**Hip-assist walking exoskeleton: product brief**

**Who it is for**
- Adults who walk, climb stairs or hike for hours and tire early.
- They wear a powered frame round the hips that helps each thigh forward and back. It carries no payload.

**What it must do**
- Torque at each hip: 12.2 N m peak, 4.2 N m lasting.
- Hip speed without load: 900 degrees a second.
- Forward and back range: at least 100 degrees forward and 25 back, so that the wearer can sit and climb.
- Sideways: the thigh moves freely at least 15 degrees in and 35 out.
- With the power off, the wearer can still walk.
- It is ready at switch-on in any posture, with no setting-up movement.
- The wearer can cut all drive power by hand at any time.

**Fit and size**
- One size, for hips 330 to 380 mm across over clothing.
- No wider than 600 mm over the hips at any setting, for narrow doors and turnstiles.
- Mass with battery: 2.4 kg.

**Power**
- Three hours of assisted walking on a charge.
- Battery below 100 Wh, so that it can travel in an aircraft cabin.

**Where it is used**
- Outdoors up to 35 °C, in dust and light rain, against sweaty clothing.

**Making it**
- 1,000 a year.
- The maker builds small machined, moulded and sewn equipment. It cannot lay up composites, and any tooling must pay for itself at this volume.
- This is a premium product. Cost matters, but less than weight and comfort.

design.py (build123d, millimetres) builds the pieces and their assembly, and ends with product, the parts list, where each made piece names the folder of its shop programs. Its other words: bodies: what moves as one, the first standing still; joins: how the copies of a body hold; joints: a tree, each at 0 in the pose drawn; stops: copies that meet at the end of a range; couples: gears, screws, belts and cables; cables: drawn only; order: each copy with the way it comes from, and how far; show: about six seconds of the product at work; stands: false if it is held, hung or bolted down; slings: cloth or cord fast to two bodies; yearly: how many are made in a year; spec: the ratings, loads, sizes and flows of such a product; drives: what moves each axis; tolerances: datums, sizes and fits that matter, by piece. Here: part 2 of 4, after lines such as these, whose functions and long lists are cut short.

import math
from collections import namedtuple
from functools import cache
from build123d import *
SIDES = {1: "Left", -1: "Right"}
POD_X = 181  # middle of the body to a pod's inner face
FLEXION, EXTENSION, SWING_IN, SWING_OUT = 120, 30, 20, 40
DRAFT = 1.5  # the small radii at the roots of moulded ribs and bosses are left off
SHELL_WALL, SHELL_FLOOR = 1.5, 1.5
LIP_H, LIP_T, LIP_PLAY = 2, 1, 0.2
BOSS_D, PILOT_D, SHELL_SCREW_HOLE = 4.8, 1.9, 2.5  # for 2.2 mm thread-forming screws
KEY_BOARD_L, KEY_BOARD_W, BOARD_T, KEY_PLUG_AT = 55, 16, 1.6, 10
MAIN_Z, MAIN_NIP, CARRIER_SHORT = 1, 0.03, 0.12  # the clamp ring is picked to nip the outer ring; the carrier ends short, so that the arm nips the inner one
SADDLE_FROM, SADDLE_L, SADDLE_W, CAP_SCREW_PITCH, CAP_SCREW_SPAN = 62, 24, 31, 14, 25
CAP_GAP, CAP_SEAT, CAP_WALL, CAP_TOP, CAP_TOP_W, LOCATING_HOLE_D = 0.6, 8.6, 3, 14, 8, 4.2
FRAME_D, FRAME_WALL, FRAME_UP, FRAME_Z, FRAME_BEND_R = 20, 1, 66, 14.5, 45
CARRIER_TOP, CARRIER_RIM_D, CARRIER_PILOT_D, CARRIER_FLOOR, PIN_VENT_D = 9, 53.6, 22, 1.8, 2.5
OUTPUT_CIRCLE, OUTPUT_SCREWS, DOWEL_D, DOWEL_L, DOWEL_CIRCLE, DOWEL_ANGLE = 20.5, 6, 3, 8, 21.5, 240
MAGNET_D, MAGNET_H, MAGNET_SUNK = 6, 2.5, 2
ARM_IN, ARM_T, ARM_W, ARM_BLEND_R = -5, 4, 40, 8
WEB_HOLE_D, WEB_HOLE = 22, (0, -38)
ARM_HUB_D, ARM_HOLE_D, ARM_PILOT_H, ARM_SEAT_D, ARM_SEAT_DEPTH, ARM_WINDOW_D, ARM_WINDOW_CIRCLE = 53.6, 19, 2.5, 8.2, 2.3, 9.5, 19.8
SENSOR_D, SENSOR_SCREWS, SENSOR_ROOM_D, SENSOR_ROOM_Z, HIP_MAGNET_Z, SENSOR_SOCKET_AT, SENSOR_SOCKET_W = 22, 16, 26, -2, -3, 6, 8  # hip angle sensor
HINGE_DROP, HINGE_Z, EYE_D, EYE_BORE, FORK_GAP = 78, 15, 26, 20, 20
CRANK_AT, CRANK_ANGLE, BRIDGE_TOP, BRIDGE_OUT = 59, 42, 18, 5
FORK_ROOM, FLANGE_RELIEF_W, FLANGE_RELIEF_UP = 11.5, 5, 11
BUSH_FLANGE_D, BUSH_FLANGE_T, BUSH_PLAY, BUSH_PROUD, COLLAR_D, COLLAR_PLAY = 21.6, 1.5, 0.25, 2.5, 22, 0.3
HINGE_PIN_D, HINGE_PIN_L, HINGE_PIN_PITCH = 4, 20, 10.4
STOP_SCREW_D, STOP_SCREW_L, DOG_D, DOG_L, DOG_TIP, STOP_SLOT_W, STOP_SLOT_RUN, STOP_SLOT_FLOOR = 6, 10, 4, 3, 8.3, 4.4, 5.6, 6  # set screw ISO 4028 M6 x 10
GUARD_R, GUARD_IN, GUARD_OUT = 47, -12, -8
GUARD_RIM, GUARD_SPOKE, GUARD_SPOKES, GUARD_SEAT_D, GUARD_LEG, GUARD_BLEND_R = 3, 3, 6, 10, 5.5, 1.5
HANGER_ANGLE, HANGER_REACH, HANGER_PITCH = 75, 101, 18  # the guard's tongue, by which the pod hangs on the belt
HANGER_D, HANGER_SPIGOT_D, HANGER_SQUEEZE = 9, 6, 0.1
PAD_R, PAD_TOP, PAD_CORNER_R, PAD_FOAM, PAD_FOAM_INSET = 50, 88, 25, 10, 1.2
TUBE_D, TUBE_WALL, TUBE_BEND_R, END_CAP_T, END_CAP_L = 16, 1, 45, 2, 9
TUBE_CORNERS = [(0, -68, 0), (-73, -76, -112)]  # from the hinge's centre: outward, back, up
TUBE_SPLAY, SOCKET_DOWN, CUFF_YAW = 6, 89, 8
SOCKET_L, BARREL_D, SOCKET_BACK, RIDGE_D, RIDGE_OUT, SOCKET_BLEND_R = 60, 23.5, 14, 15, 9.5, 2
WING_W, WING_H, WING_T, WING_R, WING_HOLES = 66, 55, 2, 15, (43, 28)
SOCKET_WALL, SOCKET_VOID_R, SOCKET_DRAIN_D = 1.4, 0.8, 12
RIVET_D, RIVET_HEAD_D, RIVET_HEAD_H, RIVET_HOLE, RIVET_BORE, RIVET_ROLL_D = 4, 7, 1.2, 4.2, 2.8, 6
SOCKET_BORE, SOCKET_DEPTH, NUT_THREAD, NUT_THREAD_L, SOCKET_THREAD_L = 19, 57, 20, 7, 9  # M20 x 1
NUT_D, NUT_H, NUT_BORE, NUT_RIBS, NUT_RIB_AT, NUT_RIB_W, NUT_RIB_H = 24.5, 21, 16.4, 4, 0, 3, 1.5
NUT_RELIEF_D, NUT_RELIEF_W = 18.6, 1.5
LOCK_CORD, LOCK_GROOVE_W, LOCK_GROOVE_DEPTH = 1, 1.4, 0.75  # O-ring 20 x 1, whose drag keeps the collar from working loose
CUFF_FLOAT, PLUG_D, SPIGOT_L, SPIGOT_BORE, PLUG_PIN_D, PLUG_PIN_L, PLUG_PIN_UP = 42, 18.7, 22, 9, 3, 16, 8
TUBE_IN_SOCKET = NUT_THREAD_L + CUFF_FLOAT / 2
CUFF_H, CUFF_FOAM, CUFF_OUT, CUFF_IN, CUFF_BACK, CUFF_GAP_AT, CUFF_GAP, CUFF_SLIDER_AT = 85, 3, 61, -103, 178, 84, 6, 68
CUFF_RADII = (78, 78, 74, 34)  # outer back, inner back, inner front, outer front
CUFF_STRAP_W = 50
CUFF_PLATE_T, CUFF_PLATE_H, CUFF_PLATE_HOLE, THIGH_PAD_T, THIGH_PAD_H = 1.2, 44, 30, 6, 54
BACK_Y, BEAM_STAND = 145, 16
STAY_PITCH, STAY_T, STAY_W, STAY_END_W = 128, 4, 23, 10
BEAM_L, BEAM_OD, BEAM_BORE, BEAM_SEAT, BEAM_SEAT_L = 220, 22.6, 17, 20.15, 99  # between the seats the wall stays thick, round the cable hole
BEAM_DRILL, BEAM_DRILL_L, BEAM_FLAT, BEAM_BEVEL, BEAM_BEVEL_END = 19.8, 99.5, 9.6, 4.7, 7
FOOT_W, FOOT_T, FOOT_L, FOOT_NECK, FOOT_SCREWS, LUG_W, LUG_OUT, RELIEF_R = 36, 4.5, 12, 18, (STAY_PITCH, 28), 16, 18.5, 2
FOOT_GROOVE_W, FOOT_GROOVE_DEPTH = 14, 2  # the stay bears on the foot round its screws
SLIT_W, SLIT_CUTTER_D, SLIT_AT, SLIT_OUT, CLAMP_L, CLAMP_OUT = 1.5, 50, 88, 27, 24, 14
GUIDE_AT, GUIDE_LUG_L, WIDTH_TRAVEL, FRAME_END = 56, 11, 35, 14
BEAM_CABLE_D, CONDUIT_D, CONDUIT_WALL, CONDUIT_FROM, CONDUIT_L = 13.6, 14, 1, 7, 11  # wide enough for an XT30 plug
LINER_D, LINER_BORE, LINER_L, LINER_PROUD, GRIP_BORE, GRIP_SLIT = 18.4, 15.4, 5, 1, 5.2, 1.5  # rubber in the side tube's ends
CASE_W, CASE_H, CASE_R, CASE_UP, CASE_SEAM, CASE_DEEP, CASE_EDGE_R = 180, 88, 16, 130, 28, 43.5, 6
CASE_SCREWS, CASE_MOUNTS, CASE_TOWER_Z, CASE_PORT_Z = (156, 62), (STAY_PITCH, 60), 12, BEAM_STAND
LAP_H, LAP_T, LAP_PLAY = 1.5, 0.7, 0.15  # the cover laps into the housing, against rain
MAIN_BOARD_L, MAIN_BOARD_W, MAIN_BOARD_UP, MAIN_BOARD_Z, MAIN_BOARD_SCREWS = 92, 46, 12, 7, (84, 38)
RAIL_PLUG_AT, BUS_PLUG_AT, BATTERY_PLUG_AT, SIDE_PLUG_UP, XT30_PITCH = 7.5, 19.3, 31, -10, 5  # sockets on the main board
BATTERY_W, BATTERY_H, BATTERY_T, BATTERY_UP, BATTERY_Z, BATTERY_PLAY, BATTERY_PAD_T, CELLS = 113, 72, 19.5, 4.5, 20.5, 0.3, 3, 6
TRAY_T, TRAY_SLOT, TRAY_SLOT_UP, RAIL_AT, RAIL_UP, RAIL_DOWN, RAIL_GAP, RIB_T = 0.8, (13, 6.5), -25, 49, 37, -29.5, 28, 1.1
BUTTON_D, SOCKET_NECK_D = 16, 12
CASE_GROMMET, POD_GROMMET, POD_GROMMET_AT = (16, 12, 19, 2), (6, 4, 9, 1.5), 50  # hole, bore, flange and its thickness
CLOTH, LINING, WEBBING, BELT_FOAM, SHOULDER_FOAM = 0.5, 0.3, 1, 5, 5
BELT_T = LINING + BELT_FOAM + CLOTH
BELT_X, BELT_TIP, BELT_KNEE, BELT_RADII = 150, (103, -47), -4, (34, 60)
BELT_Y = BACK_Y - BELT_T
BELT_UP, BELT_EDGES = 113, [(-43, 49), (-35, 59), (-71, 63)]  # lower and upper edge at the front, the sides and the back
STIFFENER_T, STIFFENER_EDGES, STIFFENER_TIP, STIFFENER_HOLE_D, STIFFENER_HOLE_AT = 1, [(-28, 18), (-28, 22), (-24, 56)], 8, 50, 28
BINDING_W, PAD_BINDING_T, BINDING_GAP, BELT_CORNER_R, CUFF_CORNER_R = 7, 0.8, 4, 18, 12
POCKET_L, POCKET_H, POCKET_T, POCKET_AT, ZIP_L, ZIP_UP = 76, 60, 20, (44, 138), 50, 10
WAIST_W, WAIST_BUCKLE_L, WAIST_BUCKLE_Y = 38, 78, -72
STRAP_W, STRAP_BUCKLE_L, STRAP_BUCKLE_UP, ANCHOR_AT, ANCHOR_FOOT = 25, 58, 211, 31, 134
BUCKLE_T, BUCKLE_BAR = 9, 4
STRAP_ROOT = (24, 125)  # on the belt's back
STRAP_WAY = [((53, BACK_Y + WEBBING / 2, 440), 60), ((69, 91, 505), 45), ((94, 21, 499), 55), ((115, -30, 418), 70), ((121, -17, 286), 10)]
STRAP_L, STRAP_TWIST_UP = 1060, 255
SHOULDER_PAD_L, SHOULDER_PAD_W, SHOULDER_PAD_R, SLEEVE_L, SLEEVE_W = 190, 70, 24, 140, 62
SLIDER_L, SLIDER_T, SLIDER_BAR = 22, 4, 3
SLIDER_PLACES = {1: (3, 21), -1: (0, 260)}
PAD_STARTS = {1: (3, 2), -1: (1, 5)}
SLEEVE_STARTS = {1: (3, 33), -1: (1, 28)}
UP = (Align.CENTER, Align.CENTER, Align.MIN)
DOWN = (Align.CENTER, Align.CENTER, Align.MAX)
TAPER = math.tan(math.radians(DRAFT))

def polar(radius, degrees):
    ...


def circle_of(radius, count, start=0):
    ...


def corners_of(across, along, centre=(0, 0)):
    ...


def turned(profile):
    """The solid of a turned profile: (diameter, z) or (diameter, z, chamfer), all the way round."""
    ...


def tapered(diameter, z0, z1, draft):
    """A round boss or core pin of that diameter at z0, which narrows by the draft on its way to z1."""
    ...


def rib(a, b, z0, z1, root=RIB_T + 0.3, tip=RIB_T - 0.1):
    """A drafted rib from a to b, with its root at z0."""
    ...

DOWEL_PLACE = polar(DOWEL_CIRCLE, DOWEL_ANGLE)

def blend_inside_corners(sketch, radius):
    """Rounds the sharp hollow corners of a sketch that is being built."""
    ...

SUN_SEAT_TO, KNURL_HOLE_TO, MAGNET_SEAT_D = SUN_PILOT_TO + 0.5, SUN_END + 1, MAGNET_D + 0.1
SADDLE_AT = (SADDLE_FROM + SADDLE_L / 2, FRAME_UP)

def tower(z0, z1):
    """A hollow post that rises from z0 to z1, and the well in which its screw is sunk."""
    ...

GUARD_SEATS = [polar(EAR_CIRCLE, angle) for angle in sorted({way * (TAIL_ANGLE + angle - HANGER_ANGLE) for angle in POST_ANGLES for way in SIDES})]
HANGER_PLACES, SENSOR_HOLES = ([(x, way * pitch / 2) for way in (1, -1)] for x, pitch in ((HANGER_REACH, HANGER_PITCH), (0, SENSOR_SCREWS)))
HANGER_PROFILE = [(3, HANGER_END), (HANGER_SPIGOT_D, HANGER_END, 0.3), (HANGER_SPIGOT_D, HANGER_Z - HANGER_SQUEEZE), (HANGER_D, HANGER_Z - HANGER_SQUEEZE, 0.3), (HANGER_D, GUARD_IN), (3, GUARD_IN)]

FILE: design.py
@cache
def guard_outline():
    """A spoked wheel under the hip pad, and a tongue of two legs. The shell's screws are reached between the spokes."""
    with BuildSketch() as outline:
        Circle(GUARD_R)
        Circle(GUARD_R - GUARD_RIM, mode=Mode.SUBTRACT)
        Circle(SENSOR_D / 2)
        with PolarLocations(GUARD_R / 2, GUARD_SPOKES, 180 / GUARD_SPOKES):
            Rectangle(GUARD_R - GUARD_RIM, GUARD_SPOKE)
        with Locations(*GUARD_SEATS):
            Circle(GUARD_SEAT_D / 2)
        for seat, hanger in zip(GUARD_SEATS[2:0:-1], HANGER_PLACES):
            leg = Vector(hanger) - Vector(seat)
            with Locations(Vector(seat) + leg / 2):
                Rectangle(leg.length, GUARD_LEG, rotation=math.degrees(math.atan2(leg.Y, leg.X)))
        with Locations((HANGER_REACH, 0)):
            SlotCenterToCenter(HANGER_PITCH, HANGER_D, rotation=90)
        with Locations((SENSOR_D / 2, 0)):  # room for the sensor's socket
            RectangleRounded(SENSOR_D - 3, SENSOR_SOCKET_W, GUARD_BLEND_R, mode=Mode.SUBTRACT)
        blend_inside_corners(outline, GUARD_BLEND_R)
    return outline.sketch


def make_hip_guard():
    with BuildPart() as guard:
        extrude(guard_outline(), GUARD_OUT - GUARD_IN, dir=(0, 0, 1))
        with Locations(*GUARD_SEATS, *HANGER_PLACES):
            Hole(3.4 / 2)
        with Locations(*SENSOR_HOLES):
            Hole(2 / 2)  # M2
    return guard.part


def make_hanger_post():  # tapped M3 right through; its spigot bears in the belt's stiffener
    return turned(HANGER_PROFILE)


def sensor_board_outline():
    with BuildSketch() as outline:
        Circle(SENSOR_D / 2)
        with Locations(*SENSOR_HOLES):
            Circle(2.2 / 2, mode=Mode.SUBTRACT)
    return outline.sketch


def make_hip_sensor_board():
    with BuildPart() as board:
        extrude(sensor_board_outline(), BOARD_T)
    return board.part


# ---------------------------------------------------------------- leg

BRIDGE_Y = BRIDGE_TOP - HINGE_DROP
FORK_TOP = FORK_ROOM - HINGE_DROP
ARM_OUT = ARM_IN + ARM_T
CUTTER_R = 6.5  # hollow corners of the arm's side profile


@cache
def arm_side_profile():
    """The arm seen from the front: x is up, y is outward."""
    neck, lug = ARM_IN + (HINGE_DROP - CRANK_AT) * math.tan(math.radians(CRANK_ANGLE)), HINGE_Z + BRIDGE_OUT
    with BuildSketch() as profile:
        Polygon((-HINGE_DROP, neck), (-CRANK_AT, ARM_IN), (ARM_HUB_D, ARM_IN), (ARM_HUB_D, ARM_OUT), (BRIDGE_Y, ARM_OUT), (BRIDGE_Y, lug), (-HINGE_DROP, lug), align=None)
        with Locations((-HINGE_DROP, HINGE_Z)):
            Circle(EYE_D / 2)
        blend_inside_corners(profile, CUTTER_R)
        for corner, radius in (((BRIDGE_Y, lug), 1.5), ((-CRANK_AT, ARM_IN), 12)):
            fillet(profile.vertices().sort_by_distance(corner)[0], radius)
    return profile.sketch


@cache
def arm_outline():
    with BuildSketch() as outline:
        Circle(ARM_HUB_D / 2)
        Rectangle(ARM_W, HINGE_DROP + EYE_D / 2 + 1, align=(Align.CENTER, Align.MAX))
        blend_inside_corners(outline, ARM_BLEND_R)
    return outline.sketch


def dowel_slot():
    """The pilot centres the arm, and the dowel only clocks it."""
    with BuildSketch() as slot:
        with Locations(DOWEL_PLACE):
            SlotCenterToCenter(0.6, DOWEL_D + 0.04, rotation=DOWEL_ANGLE)
    return slot.sketch


def fork_gap():
    with BuildSketch() as gap:
        with Locations((0, FORK_TOP)):
            RectangleRounded(FORK_GAP, 2 * EYE_D, 3.2, align=(Align.CENTER, Align.MAX))
    return gap.sketch


ARM_HOLES = circle_of(OUTPUT_CIRCLE, OUTPUT_SCREWS, 30)
ARM_WINDOWS = circle_of(ARM_WINDOW_CIRCLE, OUTPUT_SCREWS)[:4]
ARM_PILOT_D = CARRIER_PILOT_D - 0.03
FLANGE_RELIEFS = [(way * (FORK_GAP - FLANGE_RELIEF_W) / 2, -HINGE_DROP) for way in (1, -1)]


def make_output_arm():
    with BuildPart() as arm:
        extrude(Plane.YZ * arm_side_profile(), ARM_HUB_D, both=True)
        extrude(arm_outline(), 2 * HINGE_Z, both=True, mode=Mode.INTERSECT)
        add(turned([(0, ARM_OUT), (ARM_HUB_D, ARM_OUT), (ARM_HUB_D, MAIN_Z), (ARM_PILOT_D, MAIN_Z), (ARM_PILOT_D, MAIN_Z + ARM_PILOT_H), (ARM_HOLE_D, MAIN_Z + ARM_PILOT_H),
                    (ARM_HOLE_D, MAIN_Z), (0, MAIN_Z)]))
        for diameter, floor in ((SENSOR_ROOM_D, SENSOR_ROOM_Z), (MAGNET_SEAT_D, HIP_MAGNET_Z + MAGNET_H)):
            with Locations((0, 0, floor)):
                Cylinder(diameter / 2, 2 * ARM_T, align=DOWN, mode=Mode.SUBTRACT)
        with Locations(*ARM_WINDOWS):
            Hole(ARM_WINDOW_D / 2)
        with Locations(WEB_HOLE):
            Hole(WEB_HOLE_D / 2)
        with Locations(Plane.XY.offset(ARM_IN)):
            with Locations(*ARM_HOLES):
                Hole(4.5 / 2)
                Cylinder(ARM_SEAT_D / 2, ARM_SEAT_DEPTH, align=UP, mode=Mode.SUBTRACT)
        extrude(dowel_slot(), EYE_D, both=True, mode=Mode.SUBTRACT)
        with BuildSketch(Plane.XY.offset(HINGE_Z - FORK_ROOM)):
            with Locations(*FLANGE_RELIEFS):  # room for the flanges of the bushes
                SlotCenterToCenter(2 * FLANGE_RELIEF_UP, FLANGE_RELIEF_W, rotation=90)
        extrude(amount=EYE_D, mode=Mode.SUBTRACT)
        extrude(fork_gap(), 2 * EYE_D, both=True, mode=Mode.SUBTRACT)
        with Locations(Location((0, -HINGE_DROP, HINGE_Z), (0, 90, 0))):
            Cylinder(EYE_BORE / 2, 2 * ARM_W, mode=Mode.SUBTRACT)
        with Locations(Location((0, -HINGE_DROP, HINGE_Z), (-90, 0, 0))):
            Cylinder(STOP_SCREW_D / 2, BRIDGE_TOP + 2, align=UP, mode=Mode.SUBTRACT)  # M6
    return arm.part


BUSH_L = (ARM_W - FORK_GAP) / 2 + BUSH_PROUD
BUSH_PROFILE = [(TUBE_D + BUSH_PLAY, -BUSH_FLANGE_T, 0.4), (BUSH_FLANGE_D, -BUSH_FLANGE_T), (BUSH_FLANGE_D, 0), (EYE_BORE + 0.08, 0), (EYE_BORE + 0.08, BUSH_L, 0.5), (TUBE_D + BUSH_PLAY, BUSH_L, 0.4)]
COLLAR_L = FORK_GAP - 2 * BUSH_FLANGE_T - COLLAR_PLAY
COLLAR_PROFILE = [(TUBE_D + 0.15, -COLLAR_L / 2, 0.4), (COLLAR_D, -COLLAR_L / 2, 0.4), (COLLAR_D, COLLAR_L / 2, 0.4), (TUBE_D + 0.15, COLLAR_L / 2, 0.4)]


def make_hinge_bush():
    return turned(BUSH_PROFILE)


HINGE_PINS = [Location((0, 0, way * HINGE_PIN_PITCH / 2), (0, 90, 0)) for way in (1, -1)]
STOP_SLOT_TURN = round((SWING_IN + SWING_OUT) / 2 - math.degrees((STOP_SLOT_W - DOG_D) / COLLAR_D), 1)


def stop_slot(way):
    """One half of the slot in which the stop screw's point runs, seen square to its end."""
    with BuildSketch(Plane.XZ.offset(-STOP_SLOT_FLOOR)) as slot:
        with Locations((way * STOP_SLOT_RUN / 2, 0)):
            SlotCenterToCenter(STOP_SLOT_RUN, STOP_SLOT_W)
    return slot.sketch


def make_hinge_collar():
    with BuildPart() as collar:
        add(turned(COLLAR_PROFILE))
        with Locations(*HINGE_PINS):
            Cylinder(HINGE_PIN_D / 2, 2 * COLLAR_D, mode=Mode.SUBTRACT)
        for way in (1, -1):
            extrude(Rot(Z=way * STOP_SLOT_TURN) * stop_slot(way), -COLLAR_D, mode=Mode.SUBTRACT)
    return collar.part


def collar_frame(side):
    """The hinge collar, from the hinge's centre: the middle of its slot is under the stop screw at half the swing."""
    return Rot(Y=side * (SWING_OUT - SWING_IN) / 2) * Rot(X=90)


def tube_axis(side):
    """The way from the thigh tube's last corner down through the socket."""
    return Vector(side * math.sin(math.radians(TUBE_SPLAY)), 0, -math.cos(math.radians(TUBE_SPLAY)))


def thigh_tube_corners(side):
    corners = [Vector(side * x, y, z) for x, y, z in TUBE_CORNERS]
    return [Vector(0, ARM_W / 2, 0), *corners, corners[-1] + tube_axis(side) * (SOCKET_DOWN + TUBE_IN_SOCKET)]


def socket_plane(side):
    """The top of the socket, from the hinge's centre; y points into the thigh."""
    up, level = -tube_axis(side), Plane((0, 0, 0), x_dir=Vector(0, 1, 0).cross(-tube_axis(side)), z_dir=-tube_axis(side))
    return Plane(thigh_tube_corners(side)[-2] - up * SOCKET_DOWN, x_dir=level.from_local_coords(polar(1, side * CUFF_YAW)), z_dir=up)


def bent_tube(corners, radius, diameter, wall):
    with BuildPart() as tube:
        with BuildLine() as way:
            start = corners[0]
            for before, corner, after in zip(corners, corners[1:], corners[2:]):
                a, b = (corner - before).normalized(), (after - corner).normalized()
                reach = radius * math.tan(math.radians(a.get_angle(b)) / 2)
                Line(start, corner - a * reach)
                TangentArc(corner - a * reach, start := corner + b * reach, tangent=a)
            Line(start, corners[-1])
        with BuildSketch(Plane(corners[0], z_dir=corners[1] - corners[0])):
            Circle(diameter / 2)
            Circle(diameter / 2 - wall, mode=Mode.SUBTRACT)
        sweep(path=way.wire())
    return tube.part


PLUG_PIN = Location((0, 0, PLUG_PIN_UP - TUBE_IN_SOCKET), (0, 90, 0))


def tube_pin_holes(side):
    return [(collar_frame(side) * pin, HINGE_PIN_D) for pin in HINGE_PINS] + [(socket_plane(side).location * PLUG_PIN, PLUG_PIN_D)]


def thigh_tube(side):
    with BuildPart() as tube:
        add(bent_tube(thigh_tube_corners(side), TUBE_BEND_R, TUBE_D, TUBE_WALL))
        for place, diameter in tube_pin_holes(side):
            with Locations(place):
                Cylinder(diameter / 2, TUBE_D + 2, mode=Mode.SUBTRACT)
    return tube.part


def make_left_thigh_tube():
    return thigh_tube(1)


def make_right_thigh_tube():
    return thigh_tube(-1)


PLUG_TOP, PLUG_END, PLUG_SPIGOT_D = SPIGOT_L - TUBE_IN_SOCKET, CUFF_FLOAT / 2 - SOCKET_DEPTH, TUBE_D - 2 * TUBE_WALL - 0.2
PLUG_PROFILE = [(SPIGOT_BORE, PLUG_TOP), (PLUG_SPIGOT_D, PLUG_TOP, 0.6), (PLUG_SPIGOT_D, -TUBE_IN_SOCKET), (PLUG_D, -TUBE_IN_SOCKET), (PLUG_D, PLUG_END, 0.6), (SPIGOT_BORE, PLUG_END)]


def make_tube_plug():  # its spigot is pinned in the tube; its head floats in the socket, under the collar
    with BuildPart() as plug:
        add(turned(PLUG_PROFILE))
        with Locations(PLUG_PIN):
            Cylinder(PLUG_PIN_D / 2, 2 * PLUG_D, mode=Mode.SUBTRACT)
    return plug.part


def lock_groove():
    outer = NUT_THREAD + 2 * LOCK_GROOVE_W
    return turned([(NUT_THREAD, 0), (outer, 0), (outer, LOCK_GROOVE_DEPTH), (NUT_THREAD, LOCK_GROOVE_DEPTH)])


def cuff_collar_moulding():
    skirt = NUT_D - 2 * NUT_H * math.tan(math.radians(0.75))
    with BuildPart() as collar:
        add(turned([(NUT_BORE, -NUT_THREAD_L), (NUT_THREAD, -NUT_THREAD_L, 0.5), (NUT_THREAD, 0), (NUT_D, 0), (skirt, NUT_H, 0.6), (NUT_THREAD + 1, NUT_H), (NUT_THREAD, 2.5), (NUT_BORE + 0.2, 2.5)]))
        for angle in range(NUT_RIB_AT, 360, 360 // NUT_RIBS):  # ribs for the fingers
            add(rib(polar(NUT_D / 2 - 1.2, angle), polar(NUT_D / 2 + NUT_RIB_H, angle), 0, NUT_H - 2, NUT_RIB_W, NUT_RIB_W - 0.6))
        add(lock_groove(), mode=Mode.SUBTRACT)
    return collar.part


def make_cuff_collar():
    with BuildPart() as collar:
        add(cuff_collar_moulding())
        add(turned([(NUT_RELIEF_D, -NUT_RELIEF_W), (NUT_D, -NUT_RELIEF_W), (NUT_D, 0), (NUT_RELIEF_D, 0)]), mode=Mode.SUBTRACT)  # the thread's run-out
    return collar.part


WING_PLACES = corners_of(*WING_HOLES, (0, -WING_H / 2))


@cache
def socket_section():
    with BuildSketch() as section:
        Circle(BARREL_D / 2)
        with Locations((0, -RIDGE_OUT)):
            Circle(RIDGE_D / 2)
        with Locations((0, SOCKET_BACK)):
            Rectangle(BARREL_D, SOCKET_BACK, align=(Align.CENTER, Align.MAX))
            Rectangle(WING_W + 1, WING_T, align=(Align.CENTER, Align.MAX))
        fillet(section.vertices().filter_by(lambda v: v.Y < -1 and abs(v.X) > 1), SOCKET_BLEND_R)
        with BuildSketch(mode=Mode.SUBTRACT) as voids:  # in the ridge, and in the corners behind the barrel
            with Locations((0, -RIDGE_OUT)):
                Circle(RIDGE_D / 2 - SOCKET_WALL)
            Rectangle(BARREL_D - 2 * SOCKET_WALL, SOCKET_BACK - SOCKET_WALL, align=(Align.CENTER, Align.MIN))
            Circle(NUT_THREAD / 2 + SOCKET_WALL, mode=Mode.SUBTRACT)
            Rectangle(BARREL_D / 3, SOCKET_BACK, align=(Align.CENTER, Align.MIN), mode=Mode.SUBTRACT)
            fillet(voids.vertices(), SOCKET_VOID_R)
        Circle(SOCKET_DRAIN_D / 2, mode=Mode.SUBTRACT)
    return section.sketch


@cache
def socket_outline():
    with BuildSketch() as outline:
        RectangleRounded(WING_W, WING_H, WING_R, align=(Align.CENTER, Align.MAX))
        Rectangle(BARREL_D, SOCKET_L, align=(Align.CENTER, Align.MAX))
        blend_inside_corners(outline, 3.2)
    return outline.sketch


def make_cuff_socket():
    with BuildPart() as socket:
        extrude(socket_section(), SOCKET_L, dir=(0, 0, -1))
        extrude(Plane.XZ * socket_outline(), 2 * SOCKET_BACK, both=True, mode=Mode.INTERSECT)
        Cylinder(SOCKET_BORE / 2, SOCKET_DEPTH, align=DOWN, mode=Mode.SUBTRACT)
        Cylinder(NUT_THREAD / 2, SOCKET_THREAD_L, align=DOWN, mode=Mode.SUBTRACT)
        with Locations(Plane.XZ):
            with Locations(*WING_PLACES):
                Hole(RIVET_HOLE / 2)
    return socket.part


# ---------------------------------------------------------------- rear frame and housing

BEAM_Y, FRAME_X = BACK_Y + STAY_T + BEAM_STAND, POD_X + FRAME_Z
FOOT_HOLES = corners_of(*FOOT_SCREWS)
SIDE_TUBE_CORNERS = [Vector(0, SADDLE_FROM + 0.5 - BEAM_Y), Vector(0, 0), Vector(FRAME_END - FRAME_X, 0)]
GUIDE_SLOT_W, LOCATING_HOLE = DOG_D + 0.2, Location((0, SADDLE_AT[0] - BEAM_Y, 0), (0, 90, 0))
GUIDE_SLOT_AT = GUIDE_AT - WIDTH_TRAVEL / 2 - FRAME_X


@cache
def guide_slot():
    with BuildSketch() as slot:
        with Locations((GUIDE_SLOT_AT, 0)):
            SlotCenterToCenter(WIDTH_TRAVEL - 0.1, GUIDE_SLOT_W)
    return slot.sketch


def make_side_tube():
    with BuildPart() as tube:
        add(bent_tube(SIDE_TUBE_CORNERS, FRAME_BEND_R, FRAME_D, FRAME_WALL))
        extrude(Plane.XZ * guide_slot(), -FRAME_D, mode=Mode.SUBTRACT)
        with Locations(LOCATING_HOLE):
            Cylinder(LOCATING_HOLE_D / 2, FRAME_D, align=UP, mode=Mode.SUBTRACT)
    return tube.part


@cache
def beam_section():
    """The rear beam's extrusion: x points back, y up."""
    with BuildSketch() as section:
        Circle(BEAM_OD / 2)
        Rectangle(LUG_OUT, LUG_W, align=(Align.MIN, Align.CENTER))
        with Locations((-BEAM_STAND, 0)):
            Rectangle(FOOT_T, FOOT_W, align=(Align.MIN, Align.CENTER))
            Rectangle(BEAM_STAND, FOOT_NECK, align=(Align.MIN, Align.CENTER))
            SlotOverall(FOOT_GROOVE_W, 2 * FOOT_GROOVE_DEPTH, rotation=90, mode=Mode.SUBTRACT)
        Circle(BEAM_BORE / 2, mode=Mode.SUBTRACT)
    return section.sketch


def gaps_beside(middle, length, end):
    """Along the beam, from and to: the gap between a pair of pads, and the gaps from each of them out to an end."""
    near, far = middle - length / 2, middle + length / 2
    return [(-end, -far), (-near, near), (far, end)]


LUG_GAPS, FOOT_GAPS = gaps_beside(GUIDE_AT, GUIDE_LUG_L, BEAM_L / 2 - CLAMP_L), gaps_beside(FOOT_SCREWS[0] / 2, FOOT_L, BEAM_L / 2 + 2 * BEAM_BEVEL_END)
BEAM_BEVELS = {way: [(a + BEAM_BEVEL_END, b - BEAM_BEVEL_END, up * (BEAM_FLAT / 2 + BEAM_BEVEL)) for a, b in gaps for up in (1, -1)] for way, gaps in ((1, LUG_GAPS[1:2]), (-1, FOOT_GAPS))}
CLAMP_SCREWS = {side: [(side * (BEAM_L / 2 - share * CLAMP_L), CLAMP_OUT) for share in (0.25, 0.75)] for side in SIDES}


def make_rear_beam():
    with BuildPart() as beam:
        extrude(Plane.YZ * beam_section(), BEAM_L / 2, both=True)
        with BuildSketch():  # what is milled off the lug behind the tube, and off the foot before it
            for way, gaps in ((1, LUG_GAPS), (-1, FOOT_GAPS)):
                for a, b in gaps:
                    with Locations(((a + b) / 2, way * (BEAM_OD + LUG_OUT) / 2)):
                        RectangleRounded(b - a, LUG_OUT, RELIEF_R)
        extrude(amount=FOOT_W, both=True, mode=Mode.SUBTRACT)
        for way, bevels in BEAM_BEVELS.items():  # the corners that are left of lug and foot
            with BuildSketch(Plane.XZ.offset(-way * BEAM_OD / 2)):
                for a, b, z in bevels:
                    with Locations(((a + b) / 2, z)):
                        SlotCenterToCenter(b - a, 2 * BEAM_BEVEL)
            extrude(amount=BEAM_BEVEL - 0.2, dir=(0, -way, 0), taper=45, mode=Mode.SUBTRACT)
        Cylinder(BEAM_CABLE_D / 2, BEAM_OD, align=UP, mode=Mode.SUBTRACT)
        for side in SIDES:
            with Locations(Location((side * BEAM_L / 2, 0, 0), (0, side * 90, 0))):
                Cylinder(BEAM_SEAT / 2, BEAM_SEAT_L, align=DOWN, mode=Mode.SUBTRACT)
                add(turned([(0, 0), (BEAM_DRILL, 0), (BEAM_DRILL, -BEAM_DRILL_L), (0, -BEAM_DRILL_L - 0.3 * BEAM_DRILL)]), mode=Mode.SUBTRACT)
            with BuildSketch():  # the slit that the two clamp screws close
                with Locations((side * (SLIT_AT + SLIT_CUTTER_D / 2), SLIT_OUT)):
                    SlotCenterToCenter(SLIT_CUTTER_D, SLIT_CUTTER_D)
            extrude(amount=SLIT_W / 2, both=True, mode=Mode.SUBTRACT)
            with Locations(*CLAMP_SCREWS[side]):
                Cylinder(4 / 2, LUG_W, align=UP, mode=Mode.SUBTRACT)  # M4
                Cylinder(4.5 / 2, LUG_W, align=DOWN, mode=Mode.SUBTRACT)
            with Locations(Location((side * GUIDE_AT, 0, 0), (-90, 0, 0))):
                Cylinder(STOP_SCREW_D / 2, LUG_OUT, align=UP, mode=Mode.SUBTRACT)  # M6
        with Locations(Plane.XZ.offset(BEAM_STAND - FOOT_T)):
            with Locations(*FOOT_HOLES):
                Cylinder(3 / 2, FOOT_T, align=UP, mode=Mode.SUBTRACT)  # M3
    return beam.part


def make_cable_conduit():  # rubber tube that lines the beam's cable hole, up to the housing's grommet
    bore = CONDUIT_D - 2 * CONDUIT_WALL
    return turned([(bore, 0), (CONDUIT_D, 0), (CONDUIT_D, CONDUIT_L), (bore, CONDUIT_L)])


def make_tube_liner():  # keeps the harness off the edge of the side tube's end in the beam
    return turned([(LINER_BORE, 0), (LINER_D, 0), (LINER_D, LINER_L), (LINER_BORE, LINER_L)])


def harness_grip_outline():
    with BuildSketch() as outline:
        Circle(LINER_D / 2)
        Circle(GRIP_BORE / 2, mode=Mode.SUBTRACT)
        Rectangle(LINER_D, GRIP_SLIT, align=(Align.MIN, Align.CENTER), mode=Mode.SUBTRACT)
    return outline.sketch


def make_harness_grip():  # as cut; pushed into the side tube's end in the pod, it closes on the leads
    with BuildPart() as grip:
        extrude(harness_grip_outline(), LINER_L)
    return grip.part


# The lumbar stays and the rear housing are drawn from behind: x to the wearer's right, y up, z back.
MOUNT_HOLES, INSERT_D, INSERT_L = corners_of(*CASE_MOUNTS), 4, 4
STAY_FOOT_HOLES = corners_of(*FOOT_SCREWS, (0, FRAME_UP - CASE_UP))
STAY_HOLES = sorted({(0, y) for _, y in MOUNT_HOLES + STAY_FOOT_HOLES})


def stay_outline():
    """It is widest where the drives' reaction bends it most: from the beam's upper screw to the belt's lower one."""
    with BuildSketch() as outline:
        half = [(wide / 2, y) for wide, (_, y) in zip((STAY_END_W, STAY_W, STAY_W, STAY_END_W), STAY_HOLES)]
        Polygon(*half, *[(-x, y) for x, y in reversed(half)], align=None)
        fillet(outline.vertices().filter_by(lambda v: abs(v.X) > STAY_END_W), STAY_W)
        with Locations(STAY_HOLES[0], STAY_HOLES[-1]):
            Circle(STAY_END_W / 2)
    return outline.sketch


def make_lumbar_stay():
    with BuildPart() as stay:
        extrude(stay_outline(), STAY_T, dir=(0, 0, 1))
        with Locations(*STAY_HOLES):
            Hole(3.4 / 2)
    return stay.part


@cache
def case_body(end, inset):
    """The rear housing from its seam to one end, or the same so much further in, which then reaches past the seam."""
    way = math.copysign(1, end - CASE_SEAM)
    past = bool(inset)
    with BuildPart() as body:
        with BuildSketch(Plane.XY.offset(CASE_SEAM - way * past)):
            less = inset - past * TAPER
            RectangleRounded(CASE_W - 2 * less, CASE_H - 2 * less, CASE_R - less)
        extrude(amount=abs(end - CASE_SEAM) + past - inset, dir=(0, 0, way), taper=DRAFT)
        fillet(body.edges().group_by(Axis.Z)[-1 if way > 0 else 0], (CASE_EDGE_R if way > 0 else CASE_EDGE_R / 2) - inset)
    return body.part


def port_plane(way):
    """The outer face of the rear housing's wall that looks that way, where a socket or cable goes through."""
    way = Vector(*way)
    reach = (CASE_W if way.X else CASE_H) / 2 - (CASE_SEAM - CASE_PORT_Z) * TAPER
    return Plane(way * reach + Vector(0, 0, CASE_PORT_Z), x_dir=(way.Y, -way.X, 0), z_dir=way - Vector(0, 0, TAPER))

PORTS = {"+X": (port_plane((1, 0)), BUTTON_D + 0.3), "-X": (port_plane((-1, 0)), SOCKET_NECK_D + 0.3), "-Y": (port_plane((0, -1)), CASE_GROMMET[0])}
CASE_HOLES = corners_of(*CASE_SCREWS)
MAIN_BOARD_HOLES = corners_of(*MAIN_BOARD_SCREWS, (0, MAIN_BOARD_UP))


def port_hole(plane, diameter, length=SHELL_WALL + 2):
    level = Plane(plane.origin, x_dir=plane.x_dir, z_dir=(plane.z_dir.X, plane.z_dir.Y, 0))
    return Solid.make_cylinder(diameter / 2, length, level.offset(-SHELL_WALL - 1))


def insert_seats():
    return [Pos(*p) * tapered(INSERT_D, 0, INSERT_L + 2.5, 0.5) for p in MOUNT_HOLES]


def lap(outer, inner, depth, taper):
    """A band round the housing below its seam, from so far in to so far in."""
    with BuildPart() as band:
        for inset, lean, mode in ((outer, taper, Mode.ADD), (inner, -taper, Mode.SUBTRACT)):
            with BuildSketch(Plane.XY.offset(CASE_SEAM)):
                RectangleRounded(CASE_W - 2 * inset, CASE_H - 2 * inset, CASE_R - inset)
            extrude(amount=depth, dir=(0, 0, -1), taper=lean, mode=mode)
    return band.part


def make_rear_housing():
    floor, stop, rail = SHELL_WALL / 2, CASE_SEAM - 0.5, (BATTERY_Z - TRAY_T, RIB_T + 0.25, RIB_T - 0.1)
    flank = (BATTERY_W - BATTERY_T) / 2 + math.sqrt((stop - BATTERY_Z) * (BATTERY_Z + BATTERY_T - stop))  # of the pack's round side, at the top of the stops; their draft is its play
    with BuildPart() as ribs:  # stops round the battery, and rails that carry its tray under both ends of every cell
        add(rib((-RAIL_AT, RAIL_UP), (RAIL_AT, RAIL_UP), floor, *rail))
        add(rib((0, TRAY_SLOT_UP), (0, MAIN_BOARD_UP - MAIN_BOARD_W / 2 - 2), floor, *rail))
        for way in (1, -1):
            add(rib((way * RAIL_GAP / 2, RAIL_DOWN), (way * RAIL_AT, RAIL_DOWN), floor, *rail))
            for end in (1, -1):
                add(rib((way * RAIL_AT, BATTERY_UP + end * (BATTERY_H / 2 + BATTERY_PLAY)), (way * RAIL_AT, end * CASE_H), floor, stop, RIB_T + 0.6, RIB_T - 0.1))
                add(rib((way * RAIL_AT, end * 20), (way * RAIL_AT, end * CASE_H), floor, *rail))
                add(rib((way * flank, end * 20), (way * CASE_W, end * 20), floor, stop, RIB_T + 0.5, RIB_T - 0.15))
        add(case_body(0, SHELL_WALL / 2), mode=Mode.INTERSECT)
    with BuildPart() as housing:
        add(case_body(0, 0))
        add(case_body(0, SHELL_WALL), mode=Mode.SUBTRACT)
        add(ribs.part)
        add(lap(SHELL_WALL - LAP_T - LAP_PLAY, SHELL_WALL + LIP_PLAY + 0.1, LAP_H + LIP_PLAY, DRAFT), mode=Mode.SUBTRACT)
        for places, top in ((CASE_HOLES, CASE_TOWER_Z), (MAIN_BOARD_HOLES, MAIN_BOARD_Z)):
            with Locations(*places):
                add(tapered(BOSS_D, top, floor, -0.5))
                add(tapered(PILOT_D, top, SHELL_WALL, 0.5), mode=Mode.SUBTRACT)
        with Locations(*MOUNT_HOLES):
            add(tapered(2 * INSERT_D, floor, INSERT_L + 2.5 + SHELL_FLOOR, DRAFT))
        add(insert_seats() + [port_hole(*port) for port in PORTS.values()], mode=Mode.SUBTRACT)
    return housing.part


def make_rear_cover():
    with BuildPart() as cover:
        add(case_body(CASE_DEEP, 0))
        add(case_body(CASE_DEEP, SHELL_WALL), mode=Mode.SUBTRACT)
        add(lap(SHELL_WALL - LAP_T, SHELL_WALL, LAP_H, DRAFT))
        post, well = tower(CASE_DEEP, CASE_TOWER_Z)
        with Locations(*CASE_HOLES):
            add(post)
            add(well, mode=Mode.SUBTRACT)
    return cover.part


def main_board_outline():
    with BuildSketch() as outline:
        RectangleRounded(MAIN_BOARD_L, MAIN_BOARD_W, 3)
        with Locations(*corners_of(*MAIN_BOARD_SCREWS)):
            Circle(SHELL_SCREW_HOLE / 2, mode=Mode.SUBTRACT)
    return outline.sketch


def make_main_board():
    with BuildPart() as board:
        extrude(main_board_outline(), BOARD_T)
    return board.part


def battery_tray_outline():
    with BuildSketch() as outline:
        RectangleRounded(BATTERY_W - 1, BATTERY_H, 4)
        with Locations((BATTERY_PLUG_AT, TRAY_SLOT_UP - BATTERY_UP)):  # the pack's XT30 plug goes through
            RectangleRounded(*TRAY_SLOT, 1.5, mode=Mode.SUBTRACT)
    return outline.sketch


def make_battery_tray():  # a wall between the cells and the main board
    with BuildPart() as tray:
        extrude(battery_tray_outline(), TRAY_T)
    return tray.part


def battery_pad_outline():
    with BuildSketch() as outline:
        RectangleRounded(BATTERY_W - BATTERY_T, BATTERY_H - 24, 5)
    return outline.sketch


def make_battery_pad():
    with BuildPart() as pad:
        extrude(battery_pad_outline(), BATTERY_PAD_T)
    return pad.part


# ---------------------------------------------------------------- belt, straps and cuffs

Fold = namedtuple("Fold", "entry exit across angle radius")


class Band:
    """The way of a strip through space: flat runs, joined by rolled folds.

    Every run has a frame that lays the flat pattern on it, and a heading in that pattern.
    A fold has the points where the centre line enters and leaves it, and the direction across it."""

    def __init__(self, start, heading, normal):
        heading, normal = Vector(heading).normalized(), Vector(normal)
        self.frames = [Plane(start, x_dir=heading, z_dir=normal - heading * normal.dot(heading)).location]
        self.starts, self.headings, self.folds, self.end = [Vector()], [Vector(1, 0)], [], None

    def flat(self, point, run=-1):
        return Plane(self.frames[run]).to_local_coords(Vector(point))

    def next_frame(self, corner, across, angle, radius):
        slack = radius * (2 * math.tan(abs(angle) / 2) - abs(angle))
        about = Location((0, 0, 0), across.cross(Vector(0, 0, 1)), math.degrees(angle))
        return self.frames[-1] * Pos(corner) * about * Pos(across * slack - corner)

    def fold(self, run, angle, radius, skew=0):
        """After a straight run, a fold toward the outer face (or away from it, if negative), whose line is skewed by so many degrees."""
        heading, angle = self.headings[-1], math.radians(angle)
        entry, across = self.starts[-1] + heading * run, heading.rotate(Axis.Z, skew)
        self.frames.append(self.next_frame(entry + across * radius * math.tan(abs(angle) / 2), across, angle, radius))
        self.starts.append(entry + heading * (radius * abs(angle) / heading.dot(across)))
        self.headings.append(heading)
        self.folds.append(Fold(entry, self.starts[-1], across, angle, radius))
        return self

    def turn(self, corner, toward, radius, normal=None):
        """A fold that rounds a corner in space. Without a normal for the next run, the strip takes no twist but that of the fold."""
        plane, heading, z = Plane(self.frames[-1]), self.headings[-1], Vector(0, 0, 1)
        here = self.flat(corner)
        way = (self.flat(toward) - here).normalized()
        if normal is None:
            across = Vector(way.X, way.Y) - heading
        else:
            facing = plane.to_local_coords(plane.origin + Vector(normal))
            across = z.cross(facing - way * facing.dot(way)).cross(z)
        across = across.normalized() * math.copysign(1, across.dot(heading))
        angle = math.atan2(way.Z, way.dot(across))
        reach = radius * math.tan(abs(angle) / 2)
        self.frames.append(self.next_frame(here, across, angle, radius))
        onward = (self.flat(toward) - self.flat(corner)).normalized()
        self.starts.append(self.flat(corner) + onward * (reach / onward.dot(across)))
        self.headings.append(onward)
        self.folds.append(Fold(here - heading * (reach / heading.dot(across)), self.starts[-1], across, angle, radius))
        return self

    def through(self, corners, end):
        """Corners as (point, radius) or (point, radius, normal after it), and the point that the last run aims at."""
        for (point, *how), toward in zip(corners, [c[0] for c in corners[1:]] + [end]):
            self.turn(point, toward, *how)
        self.end = self.flat(end)
        return self

    def run_out(self, length):
        self.end = self.starts[-1] + self.headings[-1] * length
        return self

    def length(self, run):
        return ((self.folds[run].entry if run < len(self.folds) else self.end) - self.starts[run]).length

    def span(self, first, length):
        """A place, as (run, distance along it), and the one so much further on."""
        run, along = first[0], first[1] + length
        while along > self.length(run):
            along -= self.length(run) + (self.folds[run].exit - self.folds[run].entry).length
            run += 1
        return first, (run, along)

    def place(self, run, along):
        """The frame so far along a run: x along the strip, z out of its face."""
        return self.frames[run] * Plane(self.starts[run] + self.headings[run] * along, x_dir=self.headings[run], z_dir=(0, 0, 1)).location


class Layer:
    """A sheet that lies on a band, from low to low + thickness off it.

    edges: its two edges from the centre line, for all runs or for each; first, last: (run, distance along it) where it begins and ends;
    corner: radius of its four corners; holes: (run, point in space, diameter)."""

    def __init__(self, band, low, thickness, edges, first=(0, 0), last=None, corner=0, holes=()):
        self.band, self.low, self.thickness, self.first, self.corner, self.holes = band, low, thickness, first, corner, holes
        self.last = last or (len(band.folds), band.length(len(band.folds)))
        self.edges = edges if isinstance(edges, list) else [edges] * len(band.frames)
        self.runs = range(first[0], self.last[0] + 1)

    def edge_points(self, run, point, across):
        heading = self.band.headings[run]
        return [point + across.rotate(Axis.Z, 90) * (edge / heading.dot(across)) for edge in self.edges[run]]

    def face(self, run):
        """One flat run, in the flat pattern."""
        band, heading = self.band, self.band.headings[run]
        free = [self.edge_points(run, band.starts[run] + heading * at, heading) if k == run else None for k, at in (self.first, self.last)]
        a = free[0] or self.edge_points(run, band.folds[run - 1].exit, band.folds[run - 1].across)
        b = free[1] or self.edge_points(run, band.folds[run].entry, band.folds[run].across)
        with BuildSketch() as flat:
            Polygon(*[(p.X, p.Y) for p in (a[0], b[0], b[1], a[1])], align=None)
            for point in [p for end in free if end and self.corner for p in end]:
                fillet(flat.vertices().sort_by_distance(point)[0], self.corner)
            for _, point, diameter in (hole for hole in self.holes if hole[0] == run):
                with Locations(tuple(band.flat(point, run))[:2]):
                    Circle(diameter / 2, mode=Mode.SUBTRACT)
        return flat.sketch.faces()[0]

    def fold_edges(self, k, share):
        """Where both edges lie along fold k's line, so far through the fold; they run out smoothly into the runs on both sides."""
        fold, band = self.band.folds[k], self.band
        along, wide, t = fold.across.rotate(Axis.Z, 90), fold.radius * abs(fold.angle), share
        a, b = ([(p - fold.entry).dot(along) for p in self.edge_points(run, point, fold.across)] for run, point in ((k, fold.entry), (k + 1, fold.exit)))
        p, q = (wide * band.headings[run].dot(along) / band.headings[run].dot(fold.across) for run in (k, k + 1))
        return [(1 + 2 * t) * (1 - t) ** 2 * u + t * (1 - t) ** 2 * p + t * t * (3 - 2 * t) * v + t * t * (t - 1) * q for u, v in zip(a, b)]

    def rolled(self, k):
        fold = self.band.folds[k]
        base = self.band.frames[k] * Plane(fold.entry, x_dir=fold.across, z_dir=(0, 0, 1)).location
        axis, degrees = Axis((0, 0, math.copysign(fold.radius, fold.angle)), (0, -math.copysign(1, fold.angle), 0)), abs(math.degrees(fold.angle))

        def section(share):
            (a, b), high = self.fold_edges(k, share), self.low + self.thickness
            return Wire.make_polygon([(0, a, self.low), (0, b, self.low), (0, b, high), (0, a, high)]).rotate(axis, share * degrees)

        if math.dist(self.fold_edges(k, 0), self.fold_edges(k, 1)) + math.dist(self.fold_edges(k, 0), self.fold_edges(k, 0.4)) < 1e-5:
            return base * Solid.revolve(Face(section(0)), degrees, axis)
        steps = max(6, round(degrees / 12))
        return base * Solid.make_loft([section(i / steps) for i in range(steps + 1)])

    def solid(self):
        parts = [self.band.frames[run] * Pos(Z=self.low) * Solid.extrude(self.face(run), (0, 0, self.thickness)) for run in self.runs]
        parts += [self.rolled(k) for k in self.runs[:-1]]
        with BuildPart() as sheet:
            add(parts[0].fuse(*parts[1:], glue=True, tol=1e-4) if parts[1:] else parts[0])
        return sheet.part


def across(width):
    return -width / 2, width / 2


def at(frame, x, y, z):
    return (frame * Pos(x, y, z)).position


# The belt, straps and pads are drawn about the middle of the hip axis.

@cache
def belt_band():
    """The belt's inner face, from the left front end round the back."""
    (x, y), (front, back) = BELT_TIP, BELT_RADII
    half = [((BELT_X, BELT_KNEE, BELT_UP), front), ((BELT_X, BELT_Y, BELT_UP), back)]
    corners = half + [((-px, py, pz), r) for (px, py, pz), r in reversed(half)]
    return Band((x, y, BELT_UP), (BELT_X - x, BELT_KNEE - y, 0), (1, -1, 0)).through(corners, (-x, y, BELT_UP))


def belt_holes(screw, spigot, more=()):
    """For the four screws at the back, and for the two posts by which each pod hangs on the belt."""
    back = [(2, (x, BELT_Y, y + CASE_UP), d) for (x, y), d in [(p, screw) for p in MOUNT_HOLES] + list(more)]
    posts = [Vector(*p).rotate(Axis.Z, HANGER_ANGLE) for p in HANGER_PLACES]
    return back + [(2 - side, (side * BELT_X, p.X, p.Y), spigot) for side in SIDES for p in posts]


def all_round(edges):
    return edges + edges[1::-1]


def belt_layer(low, thickness, *holes):
    return Layer(belt_band(), low, thickness, all_round(BELT_EDGES), corner=BELT_CORNER_R, holes=belt_holes(*holes))


def belt_lining():
    return belt_layer(0, LINING, 10, 10)


def belt_foam():
    return belt_layer(LINING, BELT_FOAM, 10, 10)


def belt_cover():
    return belt_layer(LINING + BELT_FOAM, CLOTH, 3.5, HANGER_SPIGOT_D + 0.2, [(p, 7) for p in STAY_FOOT_HOLES])


def belt_stiffener():
    """Sewn under the cover and bedded in the foam, from one pod's posts round the back to the other's. It takes their loads, and spreads them over the belt."""
    band, windows = belt_band(), [((way * STIFFENER_HOLE_AT, 0), STIFFENER_HOLE_D) for way in SIDES]
    return Layer(band, LINING + BELT_FOAM - STIFFENER_T, STIFFENER_T, all_round(STIFFENER_EDGES), (0, band.length(0) - STIFFENER_TIP), (4, STIFFENER_TIP), STIFFENER_TIP - 1,
                 belt_holes(3.5, HANGER_SPIGOT_D + 0.2, windows))


def edge_binding(band, low, edges, corner):
    """Tape along a band's upper edge, from corner to corner; only its outer half is drawn"""
    last = len(band.folds)
    return Layer(band, low, LINING, [(edge - BINDING_W, edge) for edge in edges], (0, corner), (last, band.length(last) - corner))


def belt_binding():
    return edge_binding(belt_band(), BELT_T, [upper for _, upper in all_round(BELT_EDGES)], BELT_CORNER_R)


def on_wing(side, along, off, up):
    """A frame on the belt's front end, so far from its knee and off its inner face: x toward the tip, z outward."""
    way = Vector(side * (BELT_TIP[0] - BELT_X), BELT_TIP[1] - BELT_KNEE).normalized()
    out = way.rotate(Axis.Z, side * 90)
    return Plane(Vector(side * BELT_X, BELT_KNEE, up) + way * along + out * off, x_dir=way, z_dir=out)


WAIST_BUCKLE = Plane((0, WAIST_BUCKLE_Y, BELT_UP), x_dir=(1, 0, 0), z_dir=(0, -1, 0)).location
BAR_Z = 5  # middle of the bar round which a strap is pulled tight


def bar_x(length):
    return length / 2 - 11


def buckle_loop(frame, length, way):
    """The corners of a strap that comes in under one end of a buckle, and goes round the bar; and the point where it comes out again."""
    reach, radius = (BUCKLE_BAR + WEBBING) / 2, 1.5 * WEBBING + 0.05
    x, back = bar_x(length), 1.7 * WEBBING
    corners = [(x - reach, WEBBING / 2), (x - reach, BAR_Z + reach), (x + reach, BAR_Z + reach), (x + reach, back)]
    return [(at(frame, way * x, 0, z), radius) for x, z in corners], at(frame, way * length, 0, back)


@cache
def waist_strap(side):
    wing = on_wing(side, 20, BELT_T + WEBBING / 2, BELT_UP)
    knee = wing.origin + wing.x_dir * ((WAIST_BUCKLE_Y - WEBBING / 2 - wing.origin.Y) / wing.x_dir.Y)
    loop, out = buckle_loop(WAIST_BUCKLE, WAIST_BUCKLE_L, side)
    band = Band(wing.origin, wing.x_dir, wing.z_dir).through([(knee, 30), *loop], out)
    if side > 0:
        band.fold(24, -163, 7, -39).fold(62, -25, 40, 35).fold(76, 21, 40, -40).run_out(97)
    else:
        band.fold(26, -152, 7, 43).fold(45, -23, 40, 35).fold(62, -22, 40, 40).run_out(78)
    return Layer(band, -WEBBING / 2, WEBBING, across(WAIST_W))


def strap_buckle_frame(side):
    wing = on_wing(side, ANCHOR_AT, (BELT_T - BUCKLE_T) / 2, STRAP_BUCKLE_UP)
    return Plane(wing.origin, x_dir=(0, 0, 1), z_dir=wing.z_dir).location


@cache
def anchor_strap():
    """A hairpin round the lower bar of a shoulder buckle, with a leg on each face of the belt; drawn in the buckle's frame."""
    top, foot, legs = BUCKLE_BAR + WEBBING / 2 - STRAP_BUCKLE_L / 2, ANCHOR_FOOT - STRAP_BUCKLE_UP, [(BUCKLE_T + way * (BELT_T + WEBBING)) / 2 for way in (1, -1)]
    band = Band((foot, 0, legs[0]), (1, 0, 0), (0, 0, 1)).through([((top, 0, z), 2.5) for z in legs], (foot, 0, legs[1]))
    return Layer(band, -WEBBING / 2, WEBBING, across(STRAP_W))


def slider_hump(frame):
    """The corners of a strap that goes under a slider's outer bars and over its middle one."""
    rise, top, foot = SLIDER_T - WEBBING / 2 - 1, SLIDER_BAR / 2 + WEBBING, SLIDER_L / 2 - SLIDER_BAR - WEBBING
    return [(at(frame, x, 0, z), 2 * WEBBING) for x, z in ((-foot, 0), (-top, rise), (top, rise), (foot, 0))]


def shoulder_slider_frame(side):
    return shoulder_band(side).place(*SLIDER_PLACES[side])


@cache
def shoulder_band(side, with_slider=False):
    flip = lambda p: (side * p[0], *p[1:])
    buckle = strap_buckle_frame(side)
    root = Vector(side * STRAP_ROOT[0], BACK_Y + WEBBING / 2, STRAP_ROOT[1])
    loop, out = buckle_loop(buckle, STRAP_BUCKLE_L, 1)
    way = [(flip(p), r) for p, r in STRAP_WAY] + [(at(buckle, STRAP_TWIST_UP - STRAP_BUCKLE_UP, 0, WEBBING / 2), 10, Plane(buckle).z_dir)]
    if with_slider:
        run = SLIDER_PLACES[side][0]
        way[run:run] = slider_hump(shoulder_slider_frame(side))
    band = Band(root, Vector(way[0][0]) - root, (0, 1, 0)).through(way + loop, out)
    if side > 0:
        band.fold(9, -30, 8).fold(12, -124, 9, -6).fold(60, -14, 80).fold(50, -75, 18, 20).fold(32, -150, 4)
    else:
        band.fold(9, -28, 8).fold(36, -152, 4).fold(160, 110, 4, 50)
    return band.run_out(STRAP_L - band.starts[-1].X)


def shoulder_strap(side):
    return Layer(shoulder_band(side, True), -WEBBING / 2, WEBBING, across(STRAP_W))


def shoulder_pad(side, depth, thickness, inset=0):
    """A layer of a pad, so far under its strap."""
    band, (run, along) = shoulder_band(side), PAD_STARTS[side]
    return Layer(band, -WEBBING / 2 - depth - thickness, thickness, across(SHOULDER_PAD_W - 2 * inset), *band.span((run, along + inset), SHOULDER_PAD_L - 2 * inset), SHOULDER_PAD_R - inset)


def shoulder_binding(side):
    """The bound rim of a pad, the window in it, and the gap between the tape's ends. It is drawn as cut: where the strap crosses, it presses the rim into the foam."""
    rim, window = shoulder_pad(side, -PAD_BINDING_T, PAD_BINDING_T), shoulder_pad(side, -1.5 * PAD_BINDING_T, 2 * PAD_BINDING_T, BINDING_W)
    run, end = rim.last
    return rim, window, Layer(rim.band, window.low, window.thickness, across(BINDING_GAP), (run, end - 2 * BINDING_W), (run, end + 1))


def shoulder_cover(side):
    return shoulder_pad(side, 0, CLOTH)


def shoulder_foam(side):
    return shoulder_pad(side, CLOTH, SHOULDER_FOAM)


def shoulder_sleeve(side):
    band = shoulder_band(side)
    return Layer(band, WEBBING / 2, CLOTH, across(SLEEVE_W), *band.span(SLEEVE_STARTS[side], SLEEVE_L), 2)


# The cuff is drawn in its socket's frame; turned over, it serves the other leg.

def cuff_corners(off=0):
    places = [(CUFF_OUT + off, CUFF_BACK + off), (CUFF_IN - off, CUFF_BACK + off), (CUFF_IN - off, SOCKET_BACK - off), (CUFF_OUT + off, SOCKET_BACK - off)]
    return [((x, y, -WING_H / 2), radius + off) for (x, y), radius in zip(places, CUFF_RADII)]


@cache
def cuff_band():
    """The cuff's outer face, from its opening on the outer side round the back."""
    return Band((CUFF_OUT, CUFF_GAP_AT + CUFF_GAP / 2, -WING_H / 2), (0, 1, 0), (1, 0, 0)).through(cuff_corners(), (CUFF_OUT, CUFF_GAP_AT - CUFF_GAP / 2, -WING_H / 2))


def cuff_layer(low, thickness, hole=0):
    return Layer(cuff_band(), low, thickness, across(CUFF_H), corner=CUFF_CORNER_R, holes=[(3, (x, SOCKET_BACK, z), hole) for x, z in WING_PLACES if hole])


def cuff_cover():
    return cuff_layer(-CLOTH, CLOTH, RIVET_HOLE)


def cuff_foam():
    return cuff_layer(-CLOTH - CUFF_FOAM, CUFF_FOAM, 9)


def cuff_lining():
    return cuff_layer(-CLOTH - CUFF_FOAM - LINING, LINING, 9)


def cuff_binding():
    return edge_binding(cuff_band(), 0, [CUFF_H / 2] * len(cuff_band().frames), CUFF_CORNER_R)


CUFF_SLIDER = Plane((CUFF_OUT + WEBBING / 2, CUFF_SLIDER_AT, -WING_H / 2), x_dir=(0, 1, 0), z_dir=(1, 0, 0)).location


def cuff_strap():
    """Sewn on before the opening; its hook-and-loop end lies on the inner side."""
    corners = cuff_corners(WEBBING / 2)
    band = Band(at(CUFF_SLIDER, SOCKET_BACK + CUFF_RADII[3] - CUFF_SLIDER_AT, 0, 0), (0, 1, 0), (1, 0, 0)).through(slider_hump(CUFF_SLIDER) + corners[:2], corners[2][0])
    return Layer(band.fold(CUFF_BACK - SOCKET_BACK - sum(CUFF_RADII[1:3]), -40, corners[2][1]).run_out(14), -WEBBING / 2, WEBBING, across(CUFF_STRAP_W), corner=4)


@cache
def cuff_plate_band():
    inner, outer, tip, wraps = CUFF_RADII[2], CUFF_RADII[3], 4, (12, 25)
    start = Plane(Pos(CUFF_IN + inner, SOCKET_BACK + inner, -WING_H / 2) * Rot(Z=-wraps[0]) * Pos(-tip, -inner))
    return Band(start.origin, start.x_dir, -start.y_dir).fold(tip, -wraps[0], inner).fold(CUFF_OUT - CUFF_IN - inner - outer, -wraps[1], outer).run_out(tip)


def cuff_plate():
    holes = [(1, (x, SOCKET_BACK, z), RIVET_HOLE) for x, z in WING_PLACES] + [(1, (0, SOCKET_BACK, -WING_H / 2), CUFF_PLATE_HOLE)]
    return Layer(cuff_plate_band(), -CLOTH - CUFF_PLATE_T, CUFF_PLATE_T, across(CUFF_PLATE_H), corner=3, holes=holes)


def thigh_pad():
    """Keeps the plate and its rivets off the thigh."""
    return Layer(cuff_plate_band(), -CLOTH - CUFF_FOAM - LINING - THIGH_PAD_T, THIGH_PAD_T, across(THIGH_PAD_H), corner=3)


def make_belt_lining():
    return belt_lining().solid()


def make_belt_foam():
    return belt_foam().solid()


def make_belt_cover():
    return belt_cover().solid()


def make_belt_stiffener():
    return belt_stiffener().solid()


def make_belt_binding():
    return belt_binding().solid()


def make_cuff_binding():
    return cuff_binding().solid()


def rim_of(layer, *windows):
    with BuildPart() as rim:
        add(layer.solid())
        add([window.solid() for window in windows], mode=Mode.SUBTRACT)
    return rim.part


def make_left_shoulder_binding():
    return rim_of(*shoulder_binding(1))


def make_right_shoulder_binding():
    return rim_of(*shoulder_binding(-1))


def make_left_waist_strap():
    return waist_strap(1).solid()


def make_right_waist_strap():
    return waist_strap(-1).solid()


def make_anchor_strap():
    return anchor_strap().solid()


def make_left_shoulder_strap():
    return shoulder_strap(1).solid()


def make_right_shoulder_strap():
    return shoulder_strap(-1).solid()


def make_left_shoulder_foam():
    return shoulder_foam(1).solid()


def make_right_shoulder_foam():
    return shoulder_foam(-1).solid()


def make_left_shoulder_cover():
    return shoulder_cover(1).solid()


def make_right_shoulder_cover():
    return shoulder_cover(-1).solid()


def make_left_shoulder_sleeve():
    return shoulder_sleeve(1).solid()


def make_right_shoulder_sleeve():
    return shoulder_sleeve(-1).solid()


def make_cuff_cover():
    return cuff_cover().solid()


def make_cuff_foam():
    return cuff_foam().solid()


def make_cuff_lining():
    return cuff_lining().solid()


def make_cuff_strap():
    return cuff_strap().solid()


def make_cuff_plate():
    return cuff_plate().solid()


def make_thigh_pad():
    return thigh_pad().solid()


def hip_pad_outline(inset=0):
    with BuildSketch() as outline:
        with BuildLine():
            ThreePointArc((PAD_R - inset, 0), (0, inset - PAD_R), (inset - PAD_R, 0))
            FilletPolyline((inset - PAD_R, 0), (inset - PAD_R, PAD_TOP - inset), (PAD_R - inset, PAD_TOP - inset), (PAD_R - inset, 0), radius=PAD_CORNER_R - inset)
        make_face()
    return outline.sketch


def pocket_outline(inset=0):
    with BuildSketch() as outline:
        RectangleRounded(POCKET_L - 2 * inset, POCKET_H - 2 * inset, 16 - inset)
    return outline.sketch


def cushion(outline, height, edge, inset):
    with BuildPart() as body:
        extrude(outline(inset), height - inset, dir=(0, 0, 1))
        fillet(body.edges().group_by(Axis.Z)[-1], edge - inset)
    return body.part


HIP_PAD, POCKET = (hip_pad_outline, PAD_FOAM + CLOTH, 3.5), (pocket_outline, POCKET_T, 10)


def cloth_cup(shape):
    with BuildPart() as cup:
        add(cushion(*shape, 0))
        add(cushion(*shape, CLOTH), mode=Mode.SUBTRACT)
    return cup.part


def make_hip_pad_foam():
    with BuildPart() as foam:
        extrude(hip_pad_outline(PAD_FOAM_INSET), PAD_FOAM, dir=(0, 0, 1))
    return foam.part


def make_hip_pad_cover():
    return cloth_cup(HIP_PAD)


def make_belt_pocket():
    return cloth_cup(POCKET)


# ---------------------------------------------------------------- bought parts

def ring(outer, inner, z0, z1, edge=0):
    corner = (edge,) if edge else ()
    return turned([(inner, z0, *corner), (outer, z0, *corner), (outer, z1, *corner), (inner, z1, *corner)])
